Subject: Self-driving vacuum cleaner for carpeted corridors

Hello,

I run building services for a city council. Our night crews can no longer cover the carpeted corridors and open offices in some ninety buildings, so we want a self-driving dry vacuum cleaner that works alone while people are still about. We will buy by tender under a framework contract, 200 machines a year. Bids are scored on upkeep as well as price. We want a mid-priced machine that our own technicians can repair piece by piece.

It should vacuum at least 400 m² an hour on straight runs and reach the foot of the skirting board on at least one side. It must run for two hours on a charge, recharge within seven hours, and hold 2 kg of dust. Cleaners must be able to empty it and clear tangled hair without tools.

To fit our doors, lifts and store rooms it may be at most 700 mm wide, 850 mm long and 1,100 mm high, and weigh no more than 60 kg. Corridors are dry, 10 to 35 °C, with ramps up to 1:12 and open stairwells. It must never drive over a stair edge, forwards or backwards.

People will walk into it, lean on it and shove it. It must stop when it touches someone, and its nose must take a 300 N push without damage. It must also stand a 200 N push at hand height, towards its rear, without falling over. Anyone passing must be able to stop every motor at once. If it dies in a doorway, one person must be able to wheel it away. It should be easy to notice from a distance and carry an A4 notice facing people who meet it.

The tender will ask for conformity with IEC 63327.

Kind regards,
Head of Building Services

---

**What the corridors ask**

With its dust the machine may weigh about 60 kg. On a 1:12 ramp, with a rolling coefficient of 0.06 and 0.5 m/s² of acceleration, it needs 60 × 9.81 × (0.083 + 0.06) + 60 × 0.5 = 114 N. On 160 mm wheels that is 4.6 N m each. The other cases are 300 N on the nose, 200 N at hand height, and a stop short of a stair edge.

**Wheels in the middle, nozzle behind**

Two driven wheels, 380 mm apart, and two casters under the nose let it turn on the spot. The nozzle trails behind the axle, so it also brushes the inner 20 mm of each wheel's track. A nozzle in front would take the place of the batteries and meet every obstacle first.

Two gearmotors in line with the wheels would be simplest. Each is 184 mm long with brake and encoder, so a pair needs 368 mm where the brackets stand 280 mm apart. The machine would grow to about 690 mm and use up the width limit. A spur pair lifts each motor 63 mm off its axle instead, one forward and one aft, and they lie side by side.

**Driving, stopping and moving it dead**

A 60 W, 3,000 rpm motor with a 32:1 gearhead and a 28:56 spur pair gives 64:1. That is 47 rpm, or 0.39 m/s, and 8.5 N m rated against the 4.6 needed. The gearhead carries no wheel load: a 15 mm C45 axle runs in two 6202 bearings. With half the machine on one wheel, doubled for a sill, the load is 530 N. The outer bearing sees 530 × 81.5 / 26 = 1.7 kN, and at most 0.7 kN more from the gear's teeth, against a static rating of about 3.7 kN.

Slanted sensors see the floor 132 mm ahead of the trailing casters. Allowing 0.1 s to react leaves 93 mm, so the machine must slow at 0.39² / (2 × 0.093) = 0.8 m/s², under 2 N m a wheel. A second pair looks down ahead of the tyres, and a third sees the floor 347 mm behind the axle.

Spring-applied brakes hold it on a ramp. A hand lever on the mast lifts both through one cable and has no latch, so letting go brakes the machine again.

**A nozzle that follows the floor**

At the foot of a 1:12 ramp the floor rises 17 mm under the roller, 205 mm behind the axle. A fixed nozzle would lift the drive wheels there. This one hangs on two 4 mm steel arms, partly relieved by springs, with gauge wheels behind it. The gauge wheels need 24 mm either way on such a ramp, and have 31 up and 25 down.

The roller is 376 mm long. An 80 W motor turns it at 1,200 rpm through a 2.5:1 toothed belt, which gives 0.6 N m; what thick carpet takes must be measured. Most of the air enters along the front lip, where notches open about 1,030 mm²; the 38 mm hose has 1,134.

One side brush on the right, as seen from the front, reaches 47 mm beyond the bumper and sweeps 5 mm into the roller's track. It can swing into a wall when the machine turns. The controller therefore leaves a wall in an arc of 1 m radius, which presses the tufts only 10 mm further in, and turns on the spot only with 450 mm free round the axle's middle, as the tail wheels reach 430.

**Dust under suction**

The 4.5 litre fleece bag sits ahead of a 250 W blower, so grit doesn't pass through the fan. At 0.1 bar the box's long wall carries about 0.286 × 0.189 × 10,000 = 540 N. Upright beads stiffen the walls, and a spigot on the box's cover props the rim. The box is rotomoulded HDPE, which gives a closed hollow shape from a cheap mould.

**Taking shoves**

The bumper is a 32 × 3 mm S355 band with a welded rib and foam facing. It rides on two sprung rods that slide separately, so a knock on one side also works a switch. Travel is 25 mm. Stopping within it takes 3.1 m/s², or 54 × 3.1 = 167 N, which is 6.7 N m a wheel against 16 peak. That asks for much of the tyres' grip, and switching delay eats into the travel.

A soft pad on a tab of the band meets a wall first. At 300 N the tab sees 300 × 24 / 51 = 141 MPa in plain bending. With the corner and the band's twist I estimate 315 MPa against a yield of 355.

The handlebar stands on a 28 × 3 mm stainless mast, clamped at the pan and at a bridge 129 mm higher. At 200 N the worst section is the cable hole, at about 118 MPa against a yield of about 205. The upper clamp pushes on the bridge with 200 × 720 / 129 = 1.1 kN, which two steel uprights carry down edge-on.

Pushed back with its wheels held, the machine rocks 5.9° onto two tail wheels, 400 mm behind the axle. At 320 mm they would hold only 510 × 369 / 932 = 202 N at the bar, which leaves no margin. They still clear the foot of a 1:12 ramp by about 8 mm.

**Energy and the stop circuit**

Two 12.8 V, 40 Ah lithium iron phosphate packs in series hold 1,024 Wh. At 400 W, four fifths of that lasts two hours. Lead-acid at 35 Wh/kg would weigh 29 kg instead of 11 and bring the machine to 70 kg. The packs stand low, between axle and casters.

The red button opens the coils of two relays in series, which feed wheels, brushes and fan. One welded contact therefore can't keep the motors alive.

**Making 200 a year**

Injection tools for half-metre shells would not pay at this number. The flanks, deck and lid are vacuum-formed ABS, 3 mm as drawn, with draft and generous radii. The frame is laser-cut and bent S235: 5 mm for pan and tray, which take most screws directly, and 3 or 4 mm for bridge, uprights and brackets. Nose ridge and pod are printed in PETG. Axles, hubs and gears are machined, and tyres are vulcanised onto their hubs. Motors, blower, packs, casters, sensors, computer and torque hinges are bought.

**Building, wiring and repair**

Drives, tray, nozzle and handle are built on the bench, then fixed to the frame. The boards go on the bridge, the hose and looms follow, and the packs slide in from the left before the covers close. Looms are tied to the frame, the nozzle's lead has a slack loop, and each cover that carries wiring unplugs.

For the bag, the lid opens and two thumb screws free the box cover. Two more and the side brush's plug free the nozzle's right end, and the roller draws out with its belt left on. To change packs, a technician removes the board cover, beacon's hood, nose ridge and deck to reach the flank's screws, then the left flank and left upright; boards and mast stay.

**Check against the brief**

- Area: met, 0.376 × 0.393 × 3,600 = 532 m²/h before overlaps, against 400.
- Skirting: reach met on the right side only; pick-up to be tested.
- Two hours: to be tested on carpet; at 400 W, four fifths of the charge only just lasts.
- Recharge: met with a separate 8 A charger, 40 Ah / 8 A = 5 h plus a short finish, of the 7 h allowed.
- Dust, 2 kg: to be tested; it needs 0.45 kg per litre, and lighter dust would need a larger bag and box.
- Emptying and hair without tools: met; the side brush stays screwed to its motor, but both come away with the nozzle's right end, so it is cleared in the hand.
- Size: met, 600 × 815 × 960 mm over tufts, nose pad and tail wheels, within 700 × 850 × 1,100; the touch strip may make it up to 850 mm long.
- Mass: met, 52 kg empty and 54 kg full against 60, as an estimate; what is still to be added must fit in the 6 kg left.
- Ramps: met for torque, tail clearance and float at the foot. At a 1:12 crest the gauge wheels have under 1 mm of drop to spare, which their 3 mm height setting can use up, so the slots that stop the arms must be longer.
- Stair edges: to be tested. Backwards, the sensors see only 347 − 292 = 55 mm past the gauge wheels, and 0.1 s at full speed takes 39, so a slower backing speed has to be worked out.
- Stopping on touch: to be tested at the front, missed at the back. At the front each 10 ms of delay takes 4 of the 25 mm, so a lower speed near people or a longer travel has to be worked out. At the back no switch feels a touch, so a switched strip must go across the tail and round its corners, which swing out in a turn, in the 35 mm of length left. What carries it has to be worked out: it must lie low enough for the lid to open over it, yet stay off the floor when the machine rocks back, and the machine must back slowly enough to stop within its give. At 850 mm long the tail would reach at least 464 mm from the axle's middle, so the 450 mm kept free for a turn on the spot must then grow too.
- 300 N on the nose: to be tested at the pad's middle, where the tab has little margin; missed at its top edge, where an arm of 38 mm instead of 24 takes the estimate past yield. The tab must be thicker or gusseted.
- 200 N at the bar: to be tested. With the weight an estimated 64 mm ahead of the axle, it holds 510 × 449 / 932 = 246 N. The uprights' feet need the same test.
- Stop for every motor: missed for anyone who can't stoop, as the button is only 525 mm up. It does cut the power to wheels, brushes and fan; how long brushes and fan run on is to be tested. A second one, in series, must go on the handlebar's pod. How the pod grows for it, and how its wires get past the crossbar and down the mast, has to be worked out.
- Wheeling it away dead: to be tested, as the gears turn too.
- Being noticed: the A4 notice is met, with a placard on the handlebar; how far the 2 W amber beacon shows through its smoked hood is to be tested.
- Repair piece by piece: to be tested with the technicians. Drives, boards and nozzle are screwed in, but the packs lie behind five covers.
- 10 to 35 °C: to be tested, for the heat round packs and boards.
- IEC 63327: to be tested.
- Price: not costed.

A hazard and a trade-off remain. Sideways, about 510 × 165 / 902 = 93 N at the grips tips it, because the casters are only 180 mm apart under a narrow nose. Casters as wide apart as the wheels would give only 510 × 190 / 902 = 107 N, and a push from behind, with the casters held by a sill, tips it over them at about 510 × 196 / 902 = 111 N, so the mast must yield sideways and forwards before the machine tips, yet stay stiff towards the rear. Until it does, standing up to someone who leans on it from the side or from behind is a need missed. What lets the mast yield has to be worked out, and how gently it gives has to be tested. The model that follows has neither such a mast nor the touch strip, the second button, the stronger tab or the longer slots, and all of these hold up its release. The mast and beacon also hide a sector 9 to 44° off straight ahead from the laser scanner; the nose sonars look into that sector.

design.py (build123d, millimetres) builds the pieces and their assembly, and ends with product, the parts list, where each made piece names the folder of its shop programs. Part 1 of 4:

FILE: design.py
"""Autonomous corridor vacuum: two geared wheels, two casters, a floating roller head, a side brush and a bag ahead of the fan."""
from functools import cache
from math import acos, asin, atan2, cos, degrees, hypot, pi, radians, sin, sqrt, tan

from build123d import *


SIDES = (1, -1)  # right (+x), left
RIGHT, LEFT, AFT, FORE, UP, DOWN = (1, 0, 0), (-1, 0, 0), (0, 1, 0), (0, -1, 0), (0, 0, 1), (0, 0, -1)
PITCH = {3: 0.5, 4: 0.7, 5: 0.8, 6: 1}
CLEAR = {3: 3.4, 4: 4.5, 5: 5.5, 6: 6.6}

# ---- Skin. The nose is toward -y, the drive axle at y = 0.
WALL = 3  # vacuum-formed ABS, as drawn down
NOSE_Y, TAIL_Y = -344, 208
NOSE_R, SIDE_R, HIP_R = 220, 530, 220  # three tangent arcs make the plan
NOSE_A, HIP_A, TAIL_A = 60, 90, 156  # headings at which they end, from straight ahead
HEM_Z, WAIST_Z, TUMBLE_R = 118, 230, 2000  # upright from hem to waist, then leaning in
FLANK_X = 22  # the flanks end behind the nose ridge
ARCH = [(45, HEM_Z), (85, 168)]  # (y, z): the hem rises over the cleaning head
SHOULDER = [(-360, 490), (-120, 411), (230, 232)]  # (y, z) of the arc on which deck and lid lie
RECESS_A, RECESS_TOP, RECESS_DEEP, RECESS_R, LIP_R = (33, 70), 405, 3.5, 14, 7
SCOOP_A, SCOOP_Z, SCOOP_R, SCOOP_DEEP = (53, 66.5), (228, 292), 24, 9
PORT_A, PORT_Z, PORT_D = 17, (175, 305, 435), 25
TOP_Z, CREST_Y, SEAM = 507, -150, 1
DECK_EDGE = [(28, -315), (123, -245), (184, CREST_Y)]  # plan of the deck's top edge
DECK_DRAFT, DECK_R, MAST_NOTCH = 8, 7, 32
LID_DRAFT, LID_FOOT_Z = 9, 150
LID_ROWS = [(CREST_Y, DECK_EDGE[-1][0], TOP_Z, DECK_R), (-110, 204, 487, 20), (-70, 220, 465, 36), (-30, 230, 443, 50), (10, 234, 421, 58),
            (50, 233, 398, 60), (90, 226, 372, 60), (130, 210, 338, 60), (170, 186, 280, 60), (190, 172, 246, 55), (210, 156, 208, 50)]  # y, half width, height, corner radius
MAST_Y, MAST_D, MAST_WALL, MAST_TOP = -330, 28, 3, 918
RIDGE_W, RIDGE_Y, RIDGE_SIDE_Y, RIDGE_Z = 58, -355, -345, (160, 491)
LEDGE_Z, LEDGE, RIDGE_BOSS_Z = 177, 5, 445
BAR_Z, BAR_D, BAR_WALL, BAR_L = 902, 16, 3, 246
BAR_GROUND = BAR_D - 0.1  # it slides through the hole drilled in the mast
GRIP_D, GRIP_BORE, GRIP_X = 25, 15, 22  # stretched over the bar
HOOD_PLAN = [(0, -311), (44, -291), (71, -232), (52, -176), (0, -158)]
HOOD_ROWS = [(0, 1), (30, 0.97), (60, 0.93), (90, 0.85), (112, 0.72), (124, 0.54)]  # height, size of the plan
HOOD_WALL, FOOT_T, FOOT_SPIGOT, FOOT_BORE = 2.4, 8, (7, 10), MAST_D + 0.6
PLACARD, PLACARD_T, PLACARD_LEAN = (312, 226), 1, 11  # A4 card case
PLACARD_AT, TIE_X, TIE_EDGE = (12, 767), (36, -36), 9  # its middle (x, z); the ties and their holes' distance from the edge
POD = Plane((0, MAST_Y + 3, 951), x_dir=RIGHT, z_dir=(0, -sin(radians(15)), cos(radians(15))))  # the pod's top
POD_PLAN = [(0, -35), (29, -23), (45, 10), (31, 30), (0, 33)]
POD_NECK_Z, POD_FLOOR, POD_FACE_T, POD_RIM = 887, 20, 2, 6
KEY_BOARD, KEY_BOARD_DEEP, KEY_BOARD_HOLES = (52, 24), 11.2, [(-21.5, 4), (21.5, 4)]  # the 9.5 switches end just under the foil
KEYS, KEY_HOLE, KEY_LAMP = [(-11.5, 5), (0, -6), (11.5, 5)], 13, (0, 8)
KEYPAD_PLAN, KEYPAD_T = [(0, -17), (17, -11), (24, 2), (17, 15), (0, 21)], 0.125
PANEL_PLAN, PANEL_T = [(77, -270), (126, -226), (166, -164), (77, -164)], 2
DECK_FACE = TOP_Z + 0.05  # the flat top draws down least
STOP_AT, KEY_AT = (104, -203), (91, -241)
SWITCH_HOLES = {22.5: [STOP_AT], 16.5: [KEY_AT]}  # IEC 60947-5-1 panel holes, 22 and 16
BEACON_AT, BEACON_EAR = (0, -268), 37
SCANNER_AT, SCANNER_W, SCANNER_EAR = (32, -222), 38, 24  # it looks out through the smoked hood, which passes infrared, and ahead past the mast
LEAD_HOLES = {18: [BEACON_AT, SCANNER_AT]}
RELEASE_Z, RELEASE_TURN = 740, 60  # the brakes' hand lever, on the mast behind the placard and turned out of the hood's way
RELEASE_PIVOT, RELEASE_ARM, RELEASE_BLADE, RELEASE_SWING, RELEASE_BAND = 24, 28, 105, 25, 1.5
CABLE_D, CABLE_AT, CABLE_NOTCH = 5, (-14, -315), 10  # its Bowden cable goes down behind the mast
PILLAR_AT, PILLAR_D = [(32, -180), (-32, -180)], 10

# ---- Frame
PAN_T, PLATE, SHEET = 5, 4, 3  # steel gauges
PAN_Z, PAN_INSET, PAN_FRONT = 169, 8, -284
PAN_TOP = PAN_Z + PAN_T
SKIRT_X, SKIRT_Y, SKIRT_Z = 243, (-50, 92), 62  # the skirts stop the bumper's wings, guard the wheels and leave room to draw one
SKIRT_SLOT, RIB_PLAY = 24, 0.75  # the end of the slot that the bumper's rib runs in, and its play over and under the rib
FENDER_AT, FENDER_D, FENDER_Z = (255, 72), 40, SKIRT_Z - 2 * PAN_T  # a roller under the right skirt meets skirting boards, which pass below the bumper
TONGUE_X = 21  # half width of what reaches forward to the mast
BLOCK_H, BLOCK_HOLE = 14, 31
# Two packs in series, one on the other. With the left flank and upright off, the upper slides out through the strap; the lower is lifted and follows it.
BATTERY, BATTERY_Y, BATTERY_ROOM = (250, 140, 108), -170, 3
TRAY_Z, TRAY_X, TRAY_NOSE, TRAY_BOLT_X = 68, 134, [(118, -310), (58, -327.5)], 163
TRAY_TOP = TRAY_Z + PAN_T
BATTERY_TOP = TRAY_TOP + 2 * BATTERY[2]
CUSHION_L, CUSHION_T, CUSHION_GAP, CUSHION_Z = 100, 6, 4, BATTERY_TOP - BATTERY[2] / 2
TRAY_BOLTS = [(s * TRAY_BOLT_X, BATTERY_Y + y) for s in SIDES for y in (-58, 58)]
UPRIGHT_X, UPRIGHT_Y = BATTERY[0] / 2 + CUSHION_GAP + SHEET, -203  # their screws lie ahead of the boards
UPRIGHT_W, UPRIGHT_HOLE, UPRIGHT_BOLT_X, BRIDGE_BOLT_X = 80, 28, 149, 112
UPRIGHT_BOLTS = [(s * UPRIGHT_BOLT_X, UPRIGHT_Y + t * UPRIGHT_HOLE) for s in SIDES for t in SIDES]
BRIDGE_BOLTS = [(s * BRIDGE_BOLT_X, UPRIGHT_Y + t * UPRIGHT_HOLE) for s in SIDES for t in SIDES]
STRAP_T, STRAP_BOLTS = 1.5, [(0, BATTERY_Y + s * 87) for s in SIDES]
BRIDGE_Z = 300
BRIDGE_TOP = BRIDGE_Z + SHEET
BRIDGE_PLAN = [(TONGUE_X, -314), (TONGUE_X, -272), (75, -272), (150, -212), (184, -170), (214, -130), (214, -106), (184, -82)]
BLOCKS = [(42, PAN_TOP, WALL + RECESS_DEEP), (77, PAN_TOP, WALL), (125, PAN_TOP, WALL), (72.5, BRIDGE_TOP, WALL + 1.9)]  # heading, height and inset of the blocks bonded into a flank
CLAMP_H, CLAMP_R, CLAMP_L, SLIT, CLAMP_SCREW_Y, CLAMP_HOLES = 15, 19, 44, 4, 21, [(10, 35), (-10, 35)]
CLAMP_BOLTS = [(x, MAST_Y + y) for x, y in CLAMP_HOLES]
MAST_LEAD_Z, MAST_LEAD_D, BAR_LEAD_D, RIDGE_SCREW = 466, 14, 7, (0, MAST_Y + 24)  # the lead leaves above the ridge's bolt
REAR_T, REAR_X, REAR_ROW_Z, REAR_SONAR_X, CHARGE_X = 2, 166, 205, 138, -95
REAR_BOLTS = [(x, TAIL_Y - 16) for x in (-118, 25, 118)]
HINGE_X, HINGE_HOLE, HINGE_AT, HINGE_SCREW_Z, LEAF_Y, LID_OPEN = 100, 12, (TAIL_Y + 5, 247), 228, 196, 176  # wide open, the lid is backed by the floor
HINGE_SCREW_X = [s * HINGE_X + t * HINGE_HOLE for s in SIDES for t in SIDES]
HANDLE_ROW, HANDLE_HOLES, HANDLE_H = 2, [(38, 0), (-38, 0)], 32  # the lid's handle lies behind the hood
CASTER_AT, CASTER_D, CASTER_TRAIL, CASTER_HOLE = (90, -280), 50, 20, 20
CASTER_BOLTS = [(s * CASTER_AT[0] + u * CASTER_HOLE, CASTER_AT[1] + v * CASTER_HOLE) for s in SIDES for u in SIDES for v in SIDES]
TAIL_LEG_X, TAIL_AXLE, TAIL_HOLES = (66, -38), (400, 66), [(-16, 140), (-16, 176)]  # the tail wheels touch at 5.9 degrees, so they clear the foot of a 1:10 ramp
TAIL_BOLTS = [(leg + x, y) for leg in TAIL_LEG_X for x, y in TAIL_HOLES]
CLIFF_EAR, CLIFF_TILT, CLIFF_Z, CLIFF_SIDE = 18.5, 45, 16, (192, -128)  # the side pair is sunk in the pan, ahead of the tyres
CLIFF_SEAT = Pos(0, 0, CLIFF_Z) * Rot(-CLIFF_TILT, 0, 0)
HOLDER_T, HOLDER_HOLES = 3, [(8, 18), (-8, 18)]
# The front pair sees the floor 132 ahead of the casters, the rear pair 347 behind the wheels.
CLIFF_HOLDERS = [Pos(s * x, y, z) * Rot(0, 0, s * turn) for x, y, z, turn in ((42, -308, TRAY_TOP, 20), (88, 160, PAN_TOP, 170)) for s in SIDES]
GROMMET_D, GROMMETS = 20, {"left wheel": (70, -82), "right wheel": (-30, -82), "right side": (165, -84), "left side": (-165, -84), "head": (-80, 92), "release": (32, -82)}
EDGE_TIES = [(170, -196), (170, -134), (208, -30), (208, 50), (158, 118)]  # along either flank
PAN_TIES = {"right wheel": (-68, -70), **{f"{side} {k}": (s * x, y) for s, side in zip(SIDES, ("right", "left")) for k, (x, y) in enumerate(EDGE_TIES, 1)}}
CROSS_TIES = {"cross 1": (140, 98), "cross 2": (40, 100), "cross 3": (-30, 100)}  # behind the dust box
FAN_TIES = {"head 1": (-112, -30), "head 2": (-112, 35)}  # mounts under the fan
BRIDGE_TIES = {"right": (92, -240), "left": (-92, -240)}
DROP_TIES = {"charge": -174, "battery": -142, "head": -70, "right wheel": -14, "left wheel": 57}  # x of the tabs on the bridge's rear edge that the leads go down over
DROP_W, DROP_Y, DROP_Z = 22, BRIDGE_PLAN[-1][1] + 2 * SHEET + 1, -17
UPRIGHT_TIE = (-206, 255)  # y and z of the mount that holds the right loom off its upright
LEFT_WHEEL_TIE = (88, -20)  # a mount under the pan
BATTERY_SOCKET = (-73, BATTERY[1] / 2 - 12, BATTERY[2] - 15)  # in the recessed corner, facing left

# ---- Boards on the bridge: middle, size.
BOARD_T, BOARD_R, BOARD_HOLE, BOARD_EDGE, STANDOFF = 1.6, 3, 3.2, 5, 12
BOARDS = {"Power board": ((-110, -126), (140, 80)), "Wheel driver": ((20, -122), (100, 70)), "Controller": ((0, -229), (130, 74)), "Computer": ((132, -126), (90, 80))}
BOARD_Z = BRIDGE_Z + STANDOFF
SHIELD_T, SHIELD_Y, SHIELD_POST, SHIELD_POSTS = 1.5, (CREST_Y - 8, -60), 80, [(189, -142), (-189, -142), (78.5, -92)]  # the cover over the boards
SHIELD_Z = BRIDGE_TOP + SHIELD_POST
PINS = {  # the nets on each plug, from pin 1 on
    "battery": ["GND", "BAT"], "charge": ["CHARGE", None, "GND", None, "PLUGGED"], "fan": ["FAN", "FAN", "GND", "GND", "FAN_PWM", "FAN_SPEED"], "drive": ["DRIVE", "GND"],
    "head": ["HEAD", "ROLLER", "SIDE", "BRUSH"], "deck": ["KEY_IN", "KEY", "KEY", "STOP", "KEY", "BEACON"],
    "power link": ["+5V", "GND", "VOLTS", "PLUGGED", "STOPPED", "RUN", "LIVE", "BEACON_ON", "FAN_PWM", "ROLLER_PWM", "ROLLER_I", "BRUSH_ON", "MAIN_ON", "FAN_SPEED"],
    "driver link": ["+5V", "GND", "RA", "RB", "R_DIR", "R_PWM", "RI", "GND", "RELEASE", "L_DIR", "L_PWM", "LI", "LA", "LB"],
    **{f"{side} wheel": [f"{k}_MOTOR1", f"{k}_MOTOR2", "BRAKES", "BRAKE", "+5V", "GND", f"{k}A", f"{k}B"] for side, k in (("right", "R"), ("left", "L"))},
    "right side": ["+5V", "GND", "CLIFF3", "LOOP", "LOOP_MID"], "left side": ["+5V", "GND", "CLIFF4", "LOOP_MID", "GND"],
    "floor": ["+5V", "GND", "CLIFF1", "+5V", "GND", "CLIFF2"], "rear floor": ["+5V", "GND", "CLIFF5", "+5V", "GND", "CLIFF6"], "sonar": ["+5V", "GND", "BUS_A", "BUS_B"],
    "computer": ["+5V", "GND", "TX", "RX"], "pod": ["KEY1", "KEY2", "KEY3", "LAMP", "GND"],
}

# ---- Wheel drive, drawn for the right side
WHEEL_D, WHEEL_W, TRACK, RIM_D = 160, 45, 380, 130
AXLE_Z = WHEEL_D / 2
MODULE, PINION_TEETH, GEAR_TEETH, BACKLASH, GEARHEAD_RATIO = 1.5, 28, 56, 0.12, 32  # 64:1 in all, 0.39 m/s
CENTRES = MODULE * (PINION_TEETH + GEAR_TEETH) / 2
MOTOR_WAY = Vector(0, -0.6, 0.8)
AXLE = Plane((0, 0, AXLE_Z), x_dir=MOTOR_WAY, z_dir=RIGHT).location  # its z is the distance from the centre line
MOTOR = AXLE * Pos(CENTRES, 0)
DRIVES = [Rot(0, 0, 0), Rot(0, 0, 180)]
WEB_X, WEB_Y, WEB_Z = 140, 82, 30  # the bracket's inner face, half length and lower edge
DRIVE_BOLTS, DRIVE_DOWELS = [(x, s * 73) for x in (112, 126) for s in SIDES], [(119, -52), (119, 56)]
HOUSING_X, HOUSING_PCD, HOUSING_PILOT, HOUSING_GROOVE, MOTOR_PCD, MOTOR_PILOT, MOTOR_D = 100, 55, 42, 37, 40, 26, 52
WHEEL_BEARING, WHEEL_BEARING_X = (15, 35, 11, 21.4), (103, 129)  # 6202: bore, outside, width, inner ring
AXLE_SEAT, AXLE_D = 15.01, 14.98  # 15 k6 under bearings and gear, 15 f7 under the hub
GEAR_X, GEAR_W, PINION_W, HUB_L = 149, 12, 13, 25
HUB_X = GEAR_X + GEAR_W
HUB_BOSS, HUB_END = 62, HUB_X + HUB_L
AXLE_END = HUB_END - 0.5  # the end screw clamps hub, gear and spacer against the bearing
KEY_L, KEY_W, KEY_DEEP = 32, 5, 3  # DIN 6885 A, through gear and hub
KEY_X = GEAR_X + KEY_L / 2
KEYWAY_15, KEYWAY_12 = (5, 9.8), (4, 7.8)  # DIN 6885: width, depth from the axis
GEARHEAD_L, MOTOR_L, BRAKE_L, ENCODER_L = 52, 90, 26, 16
GEARMOTOR_L = GEARHEAD_L + MOTOR_L + BRAKE_L + ENCODER_L
BRAKE_ARM, BRAKE_RING_Z = 45, -GEARHEAD_L - MOTOR_L - 3  # the lever that lifts the brake by hand
BRAKE_RATIO = RELEASE_ARM / BRAKE_ARM / 2  # the two brakes share the cable's travel
GUARD_WALL, GUARD_EAR_T, GUARD_EARS = 2, 3, [(46, 41), (46, -41)]
GEAR_ROOM = (45.5, 26, CENTRES, 20.5)  # inside the guard: radii, their distance, height

ROLLER_D, ROLLER_BITE, ROLLER_Y, CORE_D, CORE_WALL, CORE_L, STUB_D, STUB_L = 70, 2, 205, 30, 3, 376, 25, 16  # the floor bends the bristles by the bite
ROLLER_Z = ROLLER_D / 2 - ROLLER_BITE
BRISTLE_Z = -0.2  # the tips of both brushes are drawn as the floor bends them, the roller's all round
PIN_D, CORE_PIN_X, CORE_FLOAT, STUB_SLOT = 4, CORE_L / 2 - 12, 0.6, (4.3, 8)  # a pin across the core lies in a slot of the drive stub
PIVOT, FLOAT, STOP_R = (46, 50), (-5.8, 7.3), 26  # the roller floats 16 down and 20 up, the gauge wheels 25 and 31
STOP_PIN = (PIVOT[0] + STOP_R * cos(radians(sum(FLOAT) / 2)), PIVOT[1] + STOP_R * sin(radians(sum(FLOAT) / 2)))
HEAD_T, HEAD_X, HEAD_HALF, HEAD_TOP, SOLE_Z, SOLE_SCREW_Z, CHEEK_T, SKID_Z = 1.5, 202, 42, 77, 6, 18, 10, 3
HEAD_FRONT, HEAD_REAR = ROLLER_Y - HEAD_HALF, ROLLER_Y + HEAD_HALF
CHEEK_X, DRIVE_END = HEAD_X - CHEEK_T / 2, HEAD_X + CHEEK_T  # the drive cheek is twice as thick, for two bearings
SOLE_X, MOUTH_W, SOLE_SCREW_X = HEAD_X - CHEEK_T - 0.5, 52, (-156, -52, 52, 156)
LIP_T, LIP_GAP, LIP_TOP, LIP_NOTCH, LIP_NOTCHES, LIP_PITCH = 2, 1.7, 25, (18, 7), 9, 47  # the side brush sweeps into the last notch
EAR_Z, CAP_SCREWS = (18, 52), [(ROLLER_Y - s * 53, 40) for s in SIDES]  # the right end comes off by two thumb screws, and the roller after it
CHEEK_HOLES = [(s * 32, z) for s in SIDES for z in (-4, 24)]
ROLLER_BEARING, END_FLOAT = (8, 22, 7, 12.5), 0.3  # 608
ARM_X, ARM_H, ARM_SCREW, SPRING_EYE = 134.5, 32, (18, 8), (114, 11)
ARM_SCREWS = [(s * (ARM_X - ARM_SCREW[0]), PIVOT[1] + t * ARM_SCREW[1]) for s in SIDES for t in SIDES]
POST_EYE_Z = PAN_Z - 12
BELT_PITCH, BELT_W, BELT_X, PULLEY_TEETH, BELT_CENTRES, PULLEY_X = 3, 9, DRIVE_END + 8.5, (40, 16), 77.15, DRIVE_END + 6.5  # HTD 240-3M-9
ROLLER_MOTOR_Z, ROLLER_MOTOR_L, ROLLER_MOTOR_HOLE = ROLLER_Z + BELT_CENTRES, 100, 19
STUB_FLAT, FLAT_L = 3.5, 10
BELT_ROOM, BELT_GUARD_EARS = (23, 25.5, BELT_CENTRES, 27), [(s * 33, 46) for s in SIDES]
GAUGE_Y, GAUGE_D, GAUGE_W, GAUGE_BORE, GAUGE_SHOULDER, GAUGE_SET = ROLLER_Y + 87, 50, 20, 12, 4, 3  # they trail the head, in slots that set its height
GAUGE_CLIP = (9, 18.5, 1.1)  # DIN 6799 9: groove, outside, thickness
BRUSH_AT, BRUSH_D, BRUSH_SHELF_Z, BRUSH_PCD, BRUSH_HUB_Z = (253, 160), 140, 80, 28, (32, 72)  # the tufts sweep inward ahead of the front lip, into the roller's track
TUFTS, TUFT_D, TUFT_KNEE = 24, 3, 42
BRUSH_PIN = (-13, 0)
HEAD_TIES = {name: (x, HEAD_FRONT + 9) for name, x in (("right", 140), ("middle", 48), ("left", -75))}

# ---- Air path
HOSE_D, HOSE_WALL, HOSE_R, SPIGOT_PCD, SPIGOT_L, INLET_D, INLET_Z, CUFF = 38, 3, 42, 54, 25, 38.5, 285, (7, 27)
OUTLET_Y, RISER_Y = ROLLER_Y - 7, 150  # the hose leaves the head in an S bend and rises through the pan
BOX_X, BOX_Y, BOX_TOP, BOX_WALL, BOX_R = (-98, 188), (-66, 74), 363, 4, 8
BOX_MID = (sum(BOX_X) / 2, sum(BOX_Y) / 2)
BEAD_R, BEAD_DEEP, BEAD_BLEND, BEAD_END, BEAD_X = 14, 10, 7, 28, range(-52, 157, 52)  # upright ribs sunk in the long walls
BOX_MOUTH, BOX_COVER, COVER_T, GASKET_T, GASKET_GAP = (246, 112, 10), (278, 130, 12), 7, 5, 3.5
COVER_SPIGOT, COVER_PLAY, COVER_LEAD = 8, 0.4, 1  # the cover's spigot props the rim against the vacuum
BAG = (242, 108, 172)  # it passes the mouth when full
COVER_SCREWS, COVER_HOLE, SPACER_D = [(s * 131, 0) for s in SIDES], 4.5, 6
BOX_BOLTS = [(BOX_MID[0] + x, BOX_MID[1] + s * 30) for x in (-105, 25) for s in SIDES]
FAN = Plane((BOX_X[0], BOX_MID[1], 262), x_dir=UP, z_dir=LEFT).location  # on the box's wall, z along the air
FAN_SEAL, FAN_SEAL_T, FAN_GAP, FAN_D, FAN_W, FAN_MOTOR_D, FAN_L, FAN_PCD, BOBBIN, OUTLET_D = (84, 54), 10, 7, 120, 45, 70, 100, 100, 12, 50
FAN_PLATE_X = BOX_X[0] - FAN_GAP - FAN_W - BOBBIN
FAN_BOLTS = [(FAN_PLATE_X - 28, BOX_MID[1] + s * 48) for s in SIDES]

# ---- Bumper. The band's rib is pinned to two rods that slide each by itself, so a knock from the side swings it until a wing lies on the pan's skirt.
BAND_Z, BAND_A, BAND_T, BAND_INSET, FACING_T, FACING_SCREW_A = (84, 116), 77, 3, 3, 8, 71  # pushed home, facing and pad still stand 5 proud
WING_L, SWING = 105, 2  # the band runs on straight, until it is wider than flanks, fender and brush motor
PAD_Z, PAD_LEAD = (130, 158), 35  # the nose pad stands so far ahead of the ridge
TAB_X, TAB_TOP, TAB_R = 17, 156, 4  # the band's tab behind the pad and the radius at its root
BUMPER_Z = sum(BAND_Z) / 2
RIB_W, RIB_TONGUE, RIB_KNEE = 20, 36, (228, -70)
FINGER_X, FINGER_TOP = 14, BUMPER_Z - SHEET / 2 - RIB_PLAY  # the tray's finger stops the middle of the band, and bears the rib's tongue under a foot
BUMP, ROD_X, ROD_Y, ROD_D, FORK = 25, 150, -276, 12, (-7, 9, 3.3)  # the rods' pins; the fork's tip, root and width
SPRING_D, SPRING_WIRE, SPRING_FITTED, SPRING_FREE = 20, 1.4, 55, 67
GUIDE_L, GUIDE_W, GUIDE_BORE, GUIDE_HOLES = 15, 26, ROD_D + 0.2, [(0, 15), (0, -15)]
CAM_Y, CAM_L, CAM_D, CAM_LIFT, CAM_PIN = BATTERY_Y - BATTERY[1] / 2 + GUIDE_L, 32, 28, 3.5, 12
GUIDE_Y = (CAM_Y - GUIDE_L / 2, CAM_Y + CAM_L + SPRING_FITTED + GUIDE_L / 2)
SWITCH_Y, SWITCH_SCREWS = CAM_Y + CAM_L - 3, [(8.5, 35), (-8.5, 35)]


# ---------------------------------------------------------------- features
def span(x0, x1, y0, y1, radius=0, mode=Mode.ADD):
    """A rectangle by its limits."""
    with Locations(((x0 + x1) / 2, (y0 + y1) / 2)):
        if radius:
            RectangleRounded(abs(x1 - x0), abs(y1 - y0), radius, mode=mode)
        else:
            Rectangle(abs(x1 - x0), abs(y1 - y0), mode=mode)


def block(x0, x1, y0, y1, z0, z1, mode=Mode.ADD):
    """A box by its limits."""
    with Locations(((x0 + x1) / 2, (y0 + y1) / 2, (z0 + z1) / 2)):
        Box(abs(x1 - x0), abs(y1 - y0), abs(z1 - z0), mode=mode)


def rod(d, z0, z1, at=((0, 0),), mode=Mode.ADD):
    """A cylinder along the z of each place."""
    with Locations(*at), Locations((0, 0, (z0 + z1) / 2)):
        Cylinder(d / 2, abs(z1 - z0), mode=mode)


def bore(d, z0, z1, at=((0, 0),)):
    rod(d, z0, z1, at, Mode.SUBTRACT)


def pierce(plane, holes, reach):
    """Holes {diameter: places} that reach so far to both sides of a plane."""
    for d, spots in holes.items():
        with Locations(plane):
            bore(d, -reach, reach, spots)


def tapped(d, depth, at):
    """Blind threads below each place, drilled three pitches deeper."""
    bore(d, -depth, 0, at)
    bore(d - PITCH[d], -depth - 3 * PITCH[d], 0, at)


def turned(*corners):
    """Revolves corners (diameter, z) or (diameter, z, chamfer) about z."""
    with BuildSketch(Plane.XZ) as section:
        Polygon(*((d / 2, z) for d, z, *_ in corners), align=None)
        for d, z, *edge in corners:
            if edge:
                chamfer(section.vertices().sort_by_distance((d / 2, z))[0], edge[0])
    revolve(section.sketch, Axis.Z)


def bend(start, end, one, other, t):
    """A square bend, radius t inside, along the outside corner start to end; the legs leave it toward one and other, 2 t on."""
    one, other, run = Vector(one), Vector(other), Vector(end) - Vector(start)
    with BuildSketch(Plane(Vector(start) + (one + other) * 2 * t, x_dir=-one, z_dir=one.cross(other))) as quarter:
        Circle(2 * t)
        Circle(t, mode=Mode.SUBTRACT)
        span(0, 3 * t, 0, 3 * t, mode=Mode.INTERSECT)
    extrude(quarter.sketch, run.length, dir=run.normalized())


def wrap(r0, r1, centres):
    """Two circles, the second along +x, and the tangents between them."""
    c = (r0 - r1) / centres
    s = sqrt(1 - c * c)
    with BuildSketch() as outline:
        with BuildLine():
            first = ThreePointArc((r0 * c, r0 * s), (-r0, 0), (r0 * c, -r0 * s))
            second = ThreePointArc((centres + r1 * c, -r1 * s), (centres + r1, 0), (centres + r1 * c, r1 * s))
            Line(first @ 1, second @ 0)
            Line(second @ 1, first @ 0)
        make_face()
    return outline.sketch


def tie_slots(spots, turn=0):
    """Two slots beside each place, for a cable tie."""
    with Locations(*(Pos(*p) * Rot(0, 0, turn) for p in spots)), GridLocations(10, 0, 2, 1):
        SlotOverall(8, 4, rotation=90, mode=Mode.SUBTRACT)


def circle_of(pcd, count, first=0):
    return [(pcd / 2 * cos(radians(first + 360 * k / count)), pcd / 2 * sin(radians(first + 360 * k / count))) for k in range(count)]


def both_drives(spots):
    return [(s * x, s * y) for s in SIDES for x, y in spots]


def seat(point, way):
    """A place whose z points along way."""
    return Plane(point, z_dir=way).location


def outward(side, x, y, z):
    """A place at x from the centre line on one side: z outward, y up."""
    return Plane((side * x, y, z), x_dir=(0, side, 0), z_dir=(side, 0, 0)).location


def board_holes(name):
    length, width = BOARDS[name][1]
    return [(s * (length / 2 - BOARD_EDGE), t * (width / 2 - BOARD_EDGE)) for s in SIDES for t in SIDES]


def standoff_spots():
    return [(middle[0] + x, middle[1] + y) for name, (middle, _) in BOARDS.items() for x, y in board_holes(name)]


# ---------------------------------------------------------------- skin
def heading(angle):
    return Vector(sin(radians(angle)), -cos(radians(angle)), 0)


def plan_arcs():
    """Centre, radius, first and last heading of each arc of the right flank."""
    nose = Vector(0, NOSE_Y + NOSE_R, 0)
    side = nose - heading(NOSE_A) * (SIDE_R - NOSE_R)
    hip = side + heading(HIP_A) * (SIDE_R - HIP_R)
    return [(nose, NOSE_R, 0, NOSE_A), (side, SIDE_R, NOSE_A, HIP_A), (hip, HIP_R, HIP_A, TAIL_A)]


def on_flank(angle, z=0, inset=0):
    """The plane that touches the right flank at a heading and height, z outward."""
    centre, radius = next((c, r) for c, r, _, last in plan_arcs() if angle <= last)
    lean = asin(max(z - WAIST_Z, 0) / TUMBLE_R)
    out = heading(angle) * cos(lean) + Vector(0, 0, sin(lean))
    point = centre + heading(angle) * (radius - TUMBLE_R * (1 - cos(lean))) + Vector(0, 0, z)
    return Plane(point - out * inset, x_dir=heading(angle + 90), z_dir=out)


def plan_point(angle, inset=0, z=0):
    return tuple(on_flank(angle, z, inset).origin)[:2]


def shoulder_circle():
    arc = Edge.make_three_point_arc(*SHOULDER)
    return arc.arc_center, arc.radius


def shoulder_z(y, lift=0):
    centre, radius = shoulder_circle()
    return centre.Y + sqrt((radius + lift) ** 2 - (y - centre.X) ** 2)


def shoulder_point(angle):
    return plan_point(angle, z=shoulder_z(plan_point(angle)[1]))


def plan_outline(point):
    """The whole plan through point(heading), closed behind the hips."""
    with BuildSketch() as plan:
        with BuildLine():
            for _, _, first, last in plan_arcs():
                ThreePointArc(point(first), point((first + last) / 2), point(last))
            Polyline(point(TAIL_A), (0, point(TAIL_A)[1]), point(0))
        make_face()
        mirror(about=Plane.YZ)
    return plan.sketch


def along_flank(profile, first, last):
    """A profile (x outward from the plan, y up) carried round the flank between two headings."""
    with BuildPart() as band:
        for centre, radius, a, b in plan_arcs():
            a, b = max(a, first), min(b, last)
            if a < b:
                start = Plane(centre + heading(a) * radius, x_dir=heading(a), z_dir=heading(a - 90))
                revolve(start * profile, Axis(centre, (0, 0, 1)), b - a)
    return band.part


def flank_profile(inset, back, low=HEM_Z - 40, high=TOP_Z + 20):
    """Between the flank's upright section, set in by inset, and the upright line x = back."""
    radius = TUMBLE_R - inset
    top = (sqrt(radius ** 2 - (high - WAIST_Z) ** 2) - TUMBLE_R, high)
    with BuildSketch() as profile:
        with BuildLine():
            Polyline(top, (back, high), (back, low), (-inset, low), (-inset, WAIST_Z))
            TangentArc((-inset, WAIST_Z), top, tangent=(0, 1))
        make_face()
    return profile.sketch


@cache
def flank_body(inset):
    """A thick band behind the right flank's skin, with its sunk panel and two scoops."""
    with BuildSketch() as sunk:
        add(flank_profile(RECESS_DEEP + inset, 6, low=HEM_Z - 50))
        lip = plan_point(0)[1] - plan_point(0, z=RECESS_TOP)[1]
        split(bisect_by=Plane((lip, RECESS_TOP), z_dir=(1, -1, 0)).offset(-inset))
    with BuildPart() as recess:
        add(along_flank(sunk.sketch, RECESS_A[0] - 6, RECESS_A[1] + 3))
        for angle, turn in zip(RECESS_A, (40, -40)):
            split(bisect_by=Plane(plan_point(angle, 2), z_dir=heading(angle + turn)).offset(-inset))
        fillet(recess.edges().filter_by(GeomType.HYPERBOLA), RECESS_R + inset)
    with BuildPart() as body:
        add(along_flank(flank_profile(inset, -45 - inset, HEM_Z - 40 - inset, TOP_Z + 20 + inset), 0, TAIL_A))
        add(recess.part, mode=Mode.SUBTRACT)
        fillet([e for e in body.edges(Select.NEW) if e.center().Z > HEM_Z], LIP_R - inset)
        for z in SCOOP_Z:
            add(scoop(z, SCOOP_R + inset), mode=Mode.SUBTRACT)
            fillet(body.edges(Select.NEW), LIP_R - inset)
    return body.part


def scoop(z, radius):
    """A round-ended, level groove that follows the flank."""
    first, last = SCOOP_A
    path = Edge.make_three_point_arc(*((*plan_point(a, RECESS_DEEP + SCOOP_DEEP - SCOOP_R, z), z) for a in (first, NOSE_A, last)))
    with BuildSketch() as half:
        Circle(radius)
        split(bisect_by=Plane.YZ)
    with BuildPart() as groove:
        with BuildSketch(Plane(path @ 0, x_dir=path @ 0 - path.arc_center, z_dir=path % 0)):
            Circle(radius)
        revolve(axis=Axis(path.arc_center, (0, 0, 1)), revolution_arc=degrees(path.length / path.radius))
        for end, way in ((0, -1), (1, 1)):
            revolve(Plane(path @ end, x_dir=path @ end - path.arc_center, z_dir=path % end) * half.sketch, Axis(path @ end, (0, 0, way)), 180)
    return groove.part


def under_shoulder(lift=0):
    ys = (NOSE_Y - 50, 0, TAIL_Y + 50)
    with BuildPart() as room:
        with BuildSketch(Plane.YZ):
            with BuildLine():
                arc = ThreePointArc(*((y, shoulder_z(y, lift)) for y in ys))
                Polyline(arc @ 1, (ys[-1], 0), (ys[0], 0), arc @ 0)
            make_face()
        extrude(amount=320, both=True)
    return room.part


def flank_trim():
    """The flank seen from the side, in (y, z)."""
    with BuildSketch() as trim:
        with BuildLine():
            arc = ThreePointArc(*((y, shoulder_z(y)) for y in (NOSE_Y - 10, 0, TAIL_Y)))
            Polyline(arc @ 1, (TAIL_Y, ARCH[1][1]), ARCH[1], ARCH[0], (NOSE_Y - 10, HEM_Z), arc @ 0)
        make_face()
        fillet(trim.vertices().sort_by_distance(ARCH[1])[0], 30)
    return trim.sketch


@cache
def make_right_flank():
    with BuildPart() as flank:
        add(flank_body(0))
        add(flank_body(WALL), mode=Mode.SUBTRACT)
        extrude(Plane.YZ.offset(FLANK_X) * flank_trim(), 300, dir=(1, 0, 0), mode=Mode.INTERSECT)
        with Locations(*(on_flank(PORT_A, z) for z in PORT_Z)):
            Cylinder(PORT_D / 2, 20, mode=Mode.SUBTRACT)
    return flank.part


def make_left_flank():
    with BuildPart() as flank:
        mirror(make_right_flank(), Plane.YZ)
    return flank.part


def deck_body(inset):
    """The pointed top deck standing on the shoulder."""
    edge = Edge.make_three_point_arc(*DECK_EDGE)
    rim = edge.radius - inset * tan(radians(45 - DECK_DRAFT / 2))
    with BuildPart() as body:
        with BuildSketch(Plane(edge.arc_center, x_dir=(0, -1, 0), z_dir=(-1, 0, 0))) as side:
            Polygon((0, TOP_Z - 130), (rim + (130 - inset) * tan(radians(DECK_DRAFT)), TOP_Z - 130), (rim, TOP_Z - inset), (0, TOP_Z - inset), align=None)
            fillet(side.vertices().sort_by_distance((rim, TOP_Z))[0], DECK_R - inset)
        revolve(axis=Axis(edge.arc_center, (0, 0, 1)), revolution_arc=75)
        add(under_shoulder(WALL - inset))
        block(-10, 300, NOSE_Y - 40, CREST_Y + 25 + inset, 0, TOP_Z + 1, Mode.INTERSECT)
        fillet(body.faces().filter_by(GeomType.CONE).edges().filter_by(GeomType.BSPLINE), WALL + inset)
        split(bisect_by=Plane.YZ)
        mirror(about=Plane.YZ)
    return body.part


def lid_section(k, inset):
    """Row k of the lid, set in square to its sloping skin."""
    slants = [radians(a) for a in (LID_DRAFT, 45 + LID_DRAFT / 2, 90)]

    def corner(row):
        _, half, top, radius = row
        centre = Vector(half - radius * tan(radians(45 - LID_DRAFT / 2)), top - radius)
        return [Vector(half + (top - LID_FOOT_Z) * tan(slants[0]), LID_FOOT_Z), *(centre + Vector(cos(a), sin(a)) * radius for a in slants)]

    before, after = LID_ROWS[max(k - 1, 0)], LID_ROWS[min(k + 1, len(LID_ROWS) - 1)]
    points = []
    for point, p, q, a in zip(corner(LID_ROWS[k]), corner(before), corner(after), [slants[0], *slants]):
        out = Vector(cos(a), sin(a))
        points.append(point - out * inset * hypot(1, (q - p).dot(out) / (after[0] - before[0])))
    right, left = ([Vector(side * p.X, LID_ROWS[k][0], p.Y) for p in points] for side in SIDES)
    with BuildLine() as section:
        for foot, *arc in (right, left):
            Line(foot, arc[0])
            ThreePointArc(*arc)
        Line(right[0], left[0])
        Line(right[-1], left[-1])
    return Face(section.wire())


def lid_body(inset):
    with BuildPart() as body:
        loft([lid_section(k, inset) for k in range(len(LID_ROWS))])
        add(under_shoulder(WALL - inset))
    return body.part


def brim_outline(front, rear):
    with BuildSketch() as brim:
        add(plan_outline(shoulder_point))
        span(-300, 300, front, rear, mode=Mode.INTERSECT)
        with Locations((0, MAST_Y - 10)):
            SlotCenterToCenter(20, MAST_NOTCH, rotation=90, mode=Mode.SUBTRACT)
    return brim.sketch


def make_top_deck():
    with BuildPart() as deck:
        add(deck_body(0))
        extrude(brim_outline(NOSE_Y, CREST_Y), TOP_Z + 10, dir=(0, 0, 1), mode=Mode.INTERSECT)
        add(deck_body(WALL), mode=Mode.SUBTRACT)
        pierce(Plane.XY.offset(TOP_Z), {**SWITCH_HOLES, **LEAD_HOLES, CLEAR[5]: PILLAR_AT}, 2 * WALL)
        with BuildSketch(Plane.XY.offset(TOP_Z)):  # the cable's notch, under the hood's foot
            SlotCenterPoint((Vector(0, MAST_Y) + CABLE_AT) / 2, CABLE_AT, CABLE_NOTCH)
        extrude(amount=-40, mode=Mode.SUBTRACT)
    return deck.part


def lid_leaf_plane():
    """Where the hinges lie on the lid's brim"""
    centre, z = shoulder_circle()[0], shoulder_z(LEAF_Y, WALL)
    return Plane((0, LEAF_Y, z), x_dir=RIGHT, z_dir=(0, LEAF_Y - centre.X, z - centre.Y))


def lid_handle_plane():
    """Where the handle stands on the lid's back"""
    before, (y, _, z, _), after = LID_ROWS[HANDLE_ROW - 1:HANDLE_ROW + 2]
    return Plane((0, y, z), x_dir=RIGHT, z_dir=(0, before[2] - after[2], after[0] - before[0]))


def make_bag_lid():
    with BuildPart() as lid:
        add(lid_body(0))
        extrude(brim_outline(CREST_Y + SEAM, TAIL_Y), TOP_Z + 10, dir=(0, 0, 1), mode=Mode.INTERSECT)
        add(lid_body(WALL), mode=Mode.SUBTRACT)
        pierce(lid_leaf_plane(), {CLEAR[4]: [(x, 0) for x in HINGE_SCREW_X]}, 2 * WALL)
        pierce(lid_handle_plane(), {CLEAR[4]: HANDLE_HOLES}, 2 * WALL)
    return lid.part


def make_hinge_strip():
    """Bonded under the lid's brim, it spreads the hinges' torque over the lid's width"""
    with BuildPart() as strip:
        with BuildSketch():
            span(-150, 150, -12, 7, 3)
        extrude(amount=SHEET)
        bore(CLEAR[4], 0, SHEET, [(x, 0) for x in HINGE_SCREW_X])
    return strip.part


def egg(half, size=1, inset=0):
    """A smooth, symmetric plan through the points of its right half, scaled about its widest line."""
    middle = Vector(0, half[2][1])
    ring = [Vector(p) - middle for p in half + [(-x, y) for x, y in half[-2:0:-1]]]
    with BuildSketch() as plan:
        with BuildLine():
            Spline(*(middle + p * size - p.normalized() * inset for p in ring), periodic=True)
        make_face()
    return plan.sketch


def hood_screws():
    """Two places on the back of the hood, square to its wall"""
    rim = egg(HOOD_PLAN, 0.994).edge()
    return [seat(rim @ t + Vector(0, 0, 6), (rim % t).cross(Vector(UP)) + Vector(0, 0, 0.07)) for t in (0.44, 0.56)]


def hood_body(inset, skirt=0):
    half = HOOD_PLAN[2][0]
    rows = [(-HOOD_ROWS[1][0], 2 - HOOD_ROWS[1][1]), *HOOD_ROWS]
    with BuildPart() as body:
        sections = []
        for k, (z, size) in enumerate(rows):
            (z0, s0), (z1, s1) = rows[max(k - 1, 0)], rows[min(k + 1, len(rows) - 1)]
            lean = atan2((s0 - s1) * half, z1 - z0)
            drop = inset if k == len(rows) - 1 else inset * sin(lean)
            sections.append(Pos(0, 0, z - drop) * egg(HOOD_PLAN, size, (inset - drop * sin(lean)) / cos(lean)))
        loft(sections)
        split(bisect_by=Plane.XY.offset(-skirt))
    return body.part


def make_beacon_hood():
    with BuildPart() as hood:
        add(hood_body(0, -0.2))
        add(hood_body(HOOD_WALL, 5), mode=Mode.SUBTRACT)
        bore(CLEAR[3], -5, 2, hood_screws())
    return hood.part


def flank_place(side, angle, z, inset=0):
    """A place on either flank: z outward, y up."""
    plane = on_flank(angle, z, inset)
    flip = lambda v: Vector(side * v.X, v.Y, v.Z)
    return Plane(flip(plane.origin), x_dir=flip(plane.x_dir) * side, z_dir=flip(plane.z_dir)).location


def block_places():
    return [Pos(0, 0, z) * flank_place(s, a, 0, inset) for s in SIDES for a, z, inset in BLOCKS]


def block_screws(height):
    return [(s * x, y) for s in SIDES for x, y in (plan_point(a, inset + BLOCK_HOLE) for a, z, inset in BLOCKS if z == height)]


def make_flank_block():
    """Bonded inside a flank and screwed to the pan or the bridge"""
    radius = NOSE_R - WALL - RECESS_DEEP
    with BuildPart() as lug:
        block(-15, 15, 0, BLOCK_H, -BLOCK_HOLE - 9, 0)
        fillet(lug.edges().filter_by(Axis.Y).group_by(Axis.Z)[0], 8)
        rod(2 * radius, 0, 30, [seat((0, 0, -radius), AFT)], Mode.INTERSECT)
        bore(CLEAR[5], 0, BLOCK_H, [seat((0, 0, -BLOCK_HOLE), AFT)])
    return lug.part


def ridge_section(inset):
    half = RIDGE_W / 2 - inset
    with BuildSketch() as section:
        with BuildLine():
            front = ThreePointArc((-half, RIDGE_SIDE_Y + inset / 2), (0, RIDGE_Y + inset), (half, RIDGE_SIDE_Y + inset / 2))
            Polyline(front @ 1, (half, MAST_Y + 12), (-half, MAST_Y + 12), front @ 0)
        make_face()
        fillet(section.vertices().group_by(Axis.Y)[0], 4.5 - inset)
    return section.sketch


def ridge_step(lead, low, high):
    with BuildPart() as step:
        extrude(Pos(0, -lead, low) * ridge_section(0), high - low, dir=UP)
        chamfer(step.edges().group_by(Axis.Z)[-1], 1.5)
    return step.part


def make_nose_pad():
    """The soft foot of the ridge rides on the bumper and meets a wall first."""
    centre = [(0, NOSE_Y - BUMP + NOSE_R)]
    with BuildPart() as pad:
        add(ridge_step(PAD_LEAD, *PAD_Z))
        fillet(pad.edges().group_by(Axis.Z)[0], 4)
        bore(2 * NOSE_R + 2, *PAD_Z, centre)
        block(-TAB_X, TAB_X, NOSE_Y - BUMP - 2, NOSE_Y, PAD_Z[0], TAB_TOP)  # its seat on the band
        bore(2 * (NOSE_R - BAND_INSET), *PAD_Z, centre)
    return pad.part


def make_nose_ridge():
    low, high = RIDGE_Z
    nose = along_flank(flank_profile(-0.3, -60), 0, 15)
    with BuildPart() as ridge:
        extrude(Pos(0, 0, low) * ridge_section(0), high - low, dir=UP)
        chamfer(ridge.edges().group_by(Axis.Z)[-1], 1.5)
        add(ridge_step(LEDGE, low, LEDGE_Z))
        extrude(Pos(0, 0, low + WALL) * ridge_section(WALL), high - low - 2 * WALL, dir=UP, mode=Mode.SUBTRACT)
        add([nose, nose.mirror(Plane.YZ)], mode=Mode.SUBTRACT)
        with BuildSketch(Plane.XY.offset(high)):
            with Locations((0, MAST_Y + 10)):
                SlotCenterToCenter(20, MAST_D + 1, rotation=90)
        extrude(amount=-WALL, mode=Mode.SUBTRACT)
        # a boss against the mast and a tongue under the pan
        block(-8, 8, RIDGE_Y + WALL, MAST_Y - MAST_D / 2, RIDGE_BOSS_Z - 8, RIDGE_BOSS_Z + 8)
        bore(5, -8, 0, [seat((0, MAST_Y - MAST_D / 2, RIDGE_BOSS_Z), AFT)])  # M4 insert
        block(-12, 12, RIDGE_Y + WALL, RIDGE_SCREW[1] + 8, PAN_Z - 8, PAN_Z)
        bore(CLEAR[4], PAN_Z - 8, PAN_Z, [RIDGE_SCREW])
    return ridge.part


def make_sonar_sleeve():
    """Flush in its port, with a funnel in front of the transducer."""
    with BuildPart() as sleeve:
        turned((23, 0), (PORT_D - 0.1, 0), (PORT_D - 0.1, -3.6), (31, -3.6), (31, -18, 0.5), (20, -18, 0.5), (20, -1.5))
    return sleeve.part


def make_switch_panel():
    with BuildPart() as panel:
        with BuildSketch() as plan:
            Polygon(*PANEL_PLAN, align=None)
            fillet(plan.vertices(), 3)
        extrude(amount=PANEL_T)
        pierce(Plane.XY, SWITCH_HOLES, PANEL_T)
    return panel.part


def foot_plan():
    with BuildSketch() as plan:
        add(egg(HOOD_PLAN))
        with Locations((0, MAST_Y + 8)):
            Circle(28)
        fillet(plan.vertices().filter_by(lambda v: abs(v.X) > 1 and v.Y > MAST_Y + 10), 8)
    return plan.sketch


def spigot_plan(inset):
    return egg(HOOD_PLAN, 0.99, HOOD_WALL + 0.2 + inset)


def make_hood_foot():
    with BuildPart() as foot:
        extrude(foot_plan(), FOOT_T, dir=UP)
        with BuildSketch(Plane.XY.offset(FOOT_T)):  # spigot inside the hood
            add(spigot_plan(0))
            add(spigot_plan(FOOT_SPIGOT[0]), mode=Mode.SUBTRACT)
        extrude(amount=FOOT_SPIGOT[1])
        pilots = [(s * BEACON_EAR, BEACON_AT[1]) for s in SIDES] + [(SCANNER_AT[0], SCANNER_AT[1] + s * SCANNER_EAR) for s in SIDES]
        pierce(Plane.XY, {FOOT_BORE: [(0, MAST_Y)], CLEAR[5]: PILLAR_AT, CABLE_D + 1: [CABLE_AT], 2.3: pilots, **LEAD_HOLES}, FOOT_T)
        bore(2.3, -13, 0, [Pos(0, 0, FOOT_T) * place for place in hood_screws()])
    return foot.part


def make_pod():
    with BuildPart() as pod:
        with BuildSketch(Plane((0, MAST_Y, POD_NECK_Z))):
            add(egg(circle_of(36, 8, -90)[:5]))
        with BuildSketch(Plane((0, MAST_Y, MAST_TOP + 20))):
            add(egg(circle_of(48, 8, -90)[:5]))
        loft()
        loft([POD.offset(-deep) * egg(POD_PLAN, 1, inset) for deep, inset in ((24, 8), (18, 2), (11, 0), (5, 0.3), (0, 2))])
        extrude(POD * egg(POD_PLAN, 1, POD_RIM), -POD_FACE_T - 0.1, dir=POD.z_dir, mode=Mode.SUBTRACT)
        # room and posts for the key board, sockets for mast and crossbar
        extrude(POD * egg(POD_PLAN, 1, POD_RIM + 3), -POD_FLOOR, dir=POD.z_dir, mode=Mode.SUBTRACT)
        with Locations(POD):
            rod(6.5, -POD_FLOOR, -KEY_BOARD_DEEP - 0.05, KEY_BOARD_HOLES)
            bore(2.3, -POD_FLOOR, -KEY_BOARD_DEEP, KEY_BOARD_HOLES)
        bore(MAST_D + 0.4, POD_NECK_Z, MAST_TOP, [(0, MAST_Y)])
        bore(22, MAST_TOP, MAST_TOP + 3, [(0, MAST_Y)])
        bore(34, MAST_TOP + 3, MAST_TOP + 20, [(0, MAST_Y)])
        bore(BAR_D + 0.4, -40, 40, [seat((0, MAST_Y, BAR_Z), RIGHT)])
        bore(CLEAR[3], 0, 30, [seat((0, MAST_Y, BAR_Z), AFT)])
        bore(7, 17, 30, [seat((0, MAST_Y, BAR_Z), AFT)])
    return pod.part


def make_pod_face():
    with BuildPart() as face:
        extrude(egg(POD_PLAN, 1, POD_RIM + 0.3), POD_FACE_T, dir=UP)
        pierce(Plane.XY, {KEY_HOLE: KEYS, 3.2: [KEY_LAMP]}, POD_FACE_T)
    return face.part


def make_keypad():
    """The foil seals the face and gives over each key."""
    with BuildPart() as foil:
        extrude(egg(KEYPAD_PLAN), KEYPAD_T, dir=UP)
    return foil.part


def make_mast():
    with BuildPart() as mast:
        rod(MAST_D, PAN_TOP, MAST_TOP)
        bore(MAST_D - 2 * MAST_WALL, PAN_TOP, MAST_TOP)
        bore(BAR_D, -MAST_D, MAST_D, [seat((0, 0, BAR_Z), RIGHT)])
        bore(CLEAR[3], 0, MAST_D, [seat((0, 0, BAR_Z), AFT)])
        bore(MAST_LEAD_D, 0, MAST_D, [seat((0, 0, MAST_LEAD_Z), AFT)])  # the pod's lead leaves here
        bore(CLEAR[4], -MAST_D, MAST_D, [seat((0, 0, RIDGE_BOSS_Z), AFT)])  # for the ridge
    return mast.part


def make_crossbar():
    inside, end = BAR_D - 2 * BAR_WALL, BAR_L / 2
    with BuildPart() as bar:
        turned((inside, -end), (BAR_GROUND, -end, 1), (BAR_GROUND, end, 1), (inside, end))
        bore(BAR_LEAD_D, -BAR_D, BAR_D, [seat((0, 0, 0), AFT)])  # for the pod's lead
        bore(3, 0, BAR_D, [seat((0, 0, 0), RIGHT)])
    return bar.part


def make_grip():
    with BuildPart() as grip:
        rod(GRIP_D, 0, BAR_L / 2 - GRIP_X)
        bore(GRIP_BORE, 0, BAR_L / 2 - GRIP_X)
    return grip.part

def tie_holes():
    """On the placard, plumb under the ties."""
    up, lean = PLACARD[1] / 2 - TIE_EDGE, radians(PLACARD_LEAN)
    return [((x - PLACARD_AT[0] + up * sin(lean)) / cos(lean), up) for x in TIE_X]


def placard_place():
    return Pos(PLACARD_AT[0], MAST_Y - MAST_D / 2 - RELEASE_BAND, PLACARD_AT[1]) * Rot(90, 0, PLACARD_LEAN)


def make_placard():
    with BuildPart() as placard:
        with BuildSketch():
            RectangleRounded(*PLACARD, 3)
        extrude(amount=PLACARD_T)
        bore(5.5, 0, PLACARD_T, tie_holes())
    return placard.part


def make_rear_panel():
    with BuildPart() as panel:
        with BuildSketch(Plane.XZ.offset(-TAIL_Y)):
            span(-REAR_X, REAR_X, PAN_TOP + 2 * REAR_T, round(shoulder_z(TAIL_Y)) - 1)
            with Locations((15, REAR_ROW_Z + 5)), GridLocations(11, 0, 12, 1):
                SlotOverall(44, 6, rotation=90, mode=Mode.SUBTRACT)  # exhaust
        extrude(amount=REAR_T)
        bend((-REAR_X, TAIL_Y, PAN_TOP), (REAR_X, TAIL_Y, PAN_TOP), UP, FORE, REAR_T)
        block(-REAR_X, REAR_X, TAIL_Y - 25, TAIL_Y - 2 * REAR_T, PAN_TOP, PAN_TOP + REAR_T)
        bore(CLEAR[5], PAN_TOP, PAN_TOP + REAR_T, REAR_BOLTS)
        pierce(Plane.XZ.offset(-TAIL_Y), {PORT_D: [(s * REAR_SONAR_X, REAR_ROW_Z) for s in SIDES], 20.3: [(CHARGE_X, REAR_ROW_Z)],
                                          5.4: [(x, HINGE_SCREW_Z) for x in HINGE_SCREW_X]}, REAR_T)  # M4 clinch nuts
    return panel.part


# ---------------------------------------------------------------- frame
def side_cliffs():
    x, y = CLIFF_SIDE
    return [Pos(s * x, y, PAN_Z - 2) * Rot(0, 0, s * 90) for s in SIDES]


def holder_windows(places):
    """Each cliff holder's threads, and the window for its slanting beam."""
    with Locations(*places):
        block(-14, 14, -CLIFF_Z - PAN_T - 8, 8 - CLIFF_Z, -PAN_T, 0, Mode.SUBTRACT)
        bore(3, -PAN_T, 0, HOLDER_HOLES)


def make_cliff_holder():
    half, ears = CLIFF_EAR + 4, [(s * CLIFF_EAR, 0) for s in SIDES]
    with BuildPart() as holder:
        block(-half, half, -10, CLIFF_Z, 0, CLIFF_Z + 4)
        split(bisect_by=Plane(CLIFF_SEAT), keep=Keep.BOTTOM)
        block(-15, 15, -10, CLIFF_Z, 0, CLIFF_Z + 4, Mode.SUBTRACT)
        with BuildSketch() as foot:
            span(-half, half, 0, 23)
            chamfer(foot.vertices().group_by(Axis.Y)[-1], 7)
        extrude(amount=HOLDER_T)
        bore(CLEAR[3], 0, HOLDER_T, HOLDER_HOLES)
        with Locations(CLIFF_SEAT):
            bore(2.3, -9, 0, ears)
    return holder.part


def make_base_pan():
    flat = SKIRT_X - 2 * PAN_T
    with BuildPart() as pan:
        with BuildSketch(Plane.XY.offset(PAN_Z)):
            add(plan_outline(lambda angle: plan_point(angle, PAN_INSET)))
            span(-flat, flat, PAN_FRONT, TAIL_Y - 6, mode=Mode.INTERSECT)
            span(-TONGUE_X, TONGUE_X, NOSE_Y + PAN_INSET, PAN_FRONT + 10, 4)
            with Locations((0, BATTERY_Y)):
                RectangleRounded(BATTERY[0] + 2 * BATTERY_ROOM, BATTERY[1] + 2 * BATTERY_ROOM, 4, mode=Mode.SUBTRACT)
            with Locations((0, RISER_Y)):
                Circle(HOSE_D / 2 + 11, mode=Mode.SUBTRACT)
            tie_slots(PAN_TIES.values())
            tie_slots(CROSS_TIES.values(), 90)
        extrude(amount=PAN_T)
        for s in SIDES:
            bend((s * SKIRT_X, SKIRT_Y[0], PAN_TOP), (s * SKIRT_X, SKIRT_Y[1], PAN_TOP), (-s, 0, 0), DOWN, PAN_T)
            with BuildSketch(Plane.YZ.offset(s * SKIRT_X)) as skirt:
                span(*SKIRT_Y, SKIRT_Z, PAN_TOP - 2 * PAN_T)
                fillet(skirt.vertices().group_by(Axis.Y)[0].filter_by(lambda v: v.X < 0 or s < 0), 12)
                span(SKIRT_Y[0], SKIRT_SLOT, FINGER_TOP, 2 * BUMPER_Z - FINGER_TOP, mode=Mode.SUBTRACT)
                with Locations((0, AXLE_Z)):
                    Circle(7, mode=Mode.SUBTRACT)  # a key reaches the wheel's screw
            extrude(amount=-s * PAN_T)
        (x, y), inner = FENDER_AT, SKIRT_X - PAN_T
        bend((inner, 2 * y - SKIRT_Y[1], FENDER_Z), (inner, SKIRT_Y[1], FENDER_Z), RIGHT, UP, PAN_T)
        with BuildSketch(Plane.XY.offset(FENDER_Z)) as ledge:
            span(inner + 2 * PAN_T, x + 12, 2 * y - SKIRT_Y[1], SKIRT_Y[1])
            fillet(ledge.vertices().group_by(Axis.X)[-1], 12)
        extrude(amount=PAN_T)
        bore(CLEAR[6], FENDER_Z, FENDER_Z + PAN_T, [FENDER_AT])
        pierce(Plane.XY.offset(PAN_TOP), {
            GROMMET_D: list(GROMMETS.values()),
            5: TRAY_BOLTS + UPRIGHT_BOLTS + CLAMP_BOLTS + STRAP_BOLTS + REAR_BOLTS + BOX_BOLTS + FAN_BOLTS + TAIL_BOLTS + block_screws(PAN_TOP) + both_drives(DRIVE_BOLTS + DRIVE_DOWELS),
            4: [RIDGE_SCREW] + [(s * ARM_X, SPRING_EYE[0]) for s in SIDES]}, PAN_T)
        holder_windows(CLIFF_HOLDERS[2:])
        with Locations(*side_cliffs()):
            block(-14.7, 14.7, -7, 7, 0, 2 * PAN_T, Mode.SUBTRACT)
            bore(3, 0, 2 * PAN_T, [(s * CLIFF_EAR, 0) for s in SIDES])
    return pan.part


def make_battery_tray():
    """It carries the batteries, the casters and the bumper."""
    front, rear, inner = BATTERY_Y - BATTERY[1] / 2, BATTERY_Y + BATTERY[1] / 2, TRAY_X - PAN_T
    with BuildPart() as tray:
        with BuildSketch(Plane.XY.offset(TRAY_Z)):
            span(PAN_T - inner, inner - PAN_T, front, rear)
            nose = [(TRAY_NOSE[0][0], BATTERY_Y), *TRAY_NOSE]
            Polygon(*((-x, y) for x, y in nose), *nose[::-1], align=None)
            with Locations(RIDGE_SCREW):
                Circle(4.5, mode=Mode.SUBTRACT)  # a driver reaches the ridge's screw
        extrude(amount=PAN_T)
        for s in SIDES:
            bend((s * TRAY_X, front, TRAY_Z), (s * TRAY_X, rear, TRAY_Z), (-s, 0, 0), UP, PAN_T)
            block(s * inner, s * TRAY_X, front, rear, TRAY_Z + 2 * PAN_T, PAN_Z - 2 * PAN_T)
            bend((s * inner, front, PAN_Z), (s * inner, rear, PAN_Z), (s, 0, 0), DOWN, PAN_T)
            with BuildSketch(Plane.XY.offset(PAN_Z)):
                span(s * (TRAY_X + PAN_T), s * (TRAY_BOLT_X + 9), front, rear)
                span(s * (TRAY_BOLT_X - 4), s * (TRAY_BOLT_X + 20), front + 24, rear - 24, 5, Mode.SUBTRACT)  # clears the cable ties
            extrude(amount=-PAN_T)
            for y in GUIDE_Y:
                pierce(outward(s, TRAY_X, y, BUMPER_Z), {4: GUIDE_HOLES}, PAN_T)
            pierce(outward(s, TRAY_X, SWITCH_Y, BUMPER_Z), {3: SWITCH_SCREWS}, PAN_T)
        face = TRAY_NOSE[1][1] - 2 * PAN_T
        block(-FINGER_X, FINGER_X, face, face + PAN_T, TRAY_TOP + PAN_T, FINGER_TOP)
        bend((-FINGER_X, face, TRAY_Z), (FINGER_X, face, TRAY_Z), AFT, UP, PAN_T)
        bore(CLEAR[5], PAN_Z - PAN_T, PAN_Z, TRAY_BOLTS)
        bore(CLEAR[6], PAN_Z - PAN_T, PAN_Z, UPRIGHT_BOLTS)  # room for their tips
        bore(5, TRAY_Z, TRAY_TOP, CASTER_BOLTS)
        holder_windows(CLIFF_HOLDERS[:2])
    return tray.part
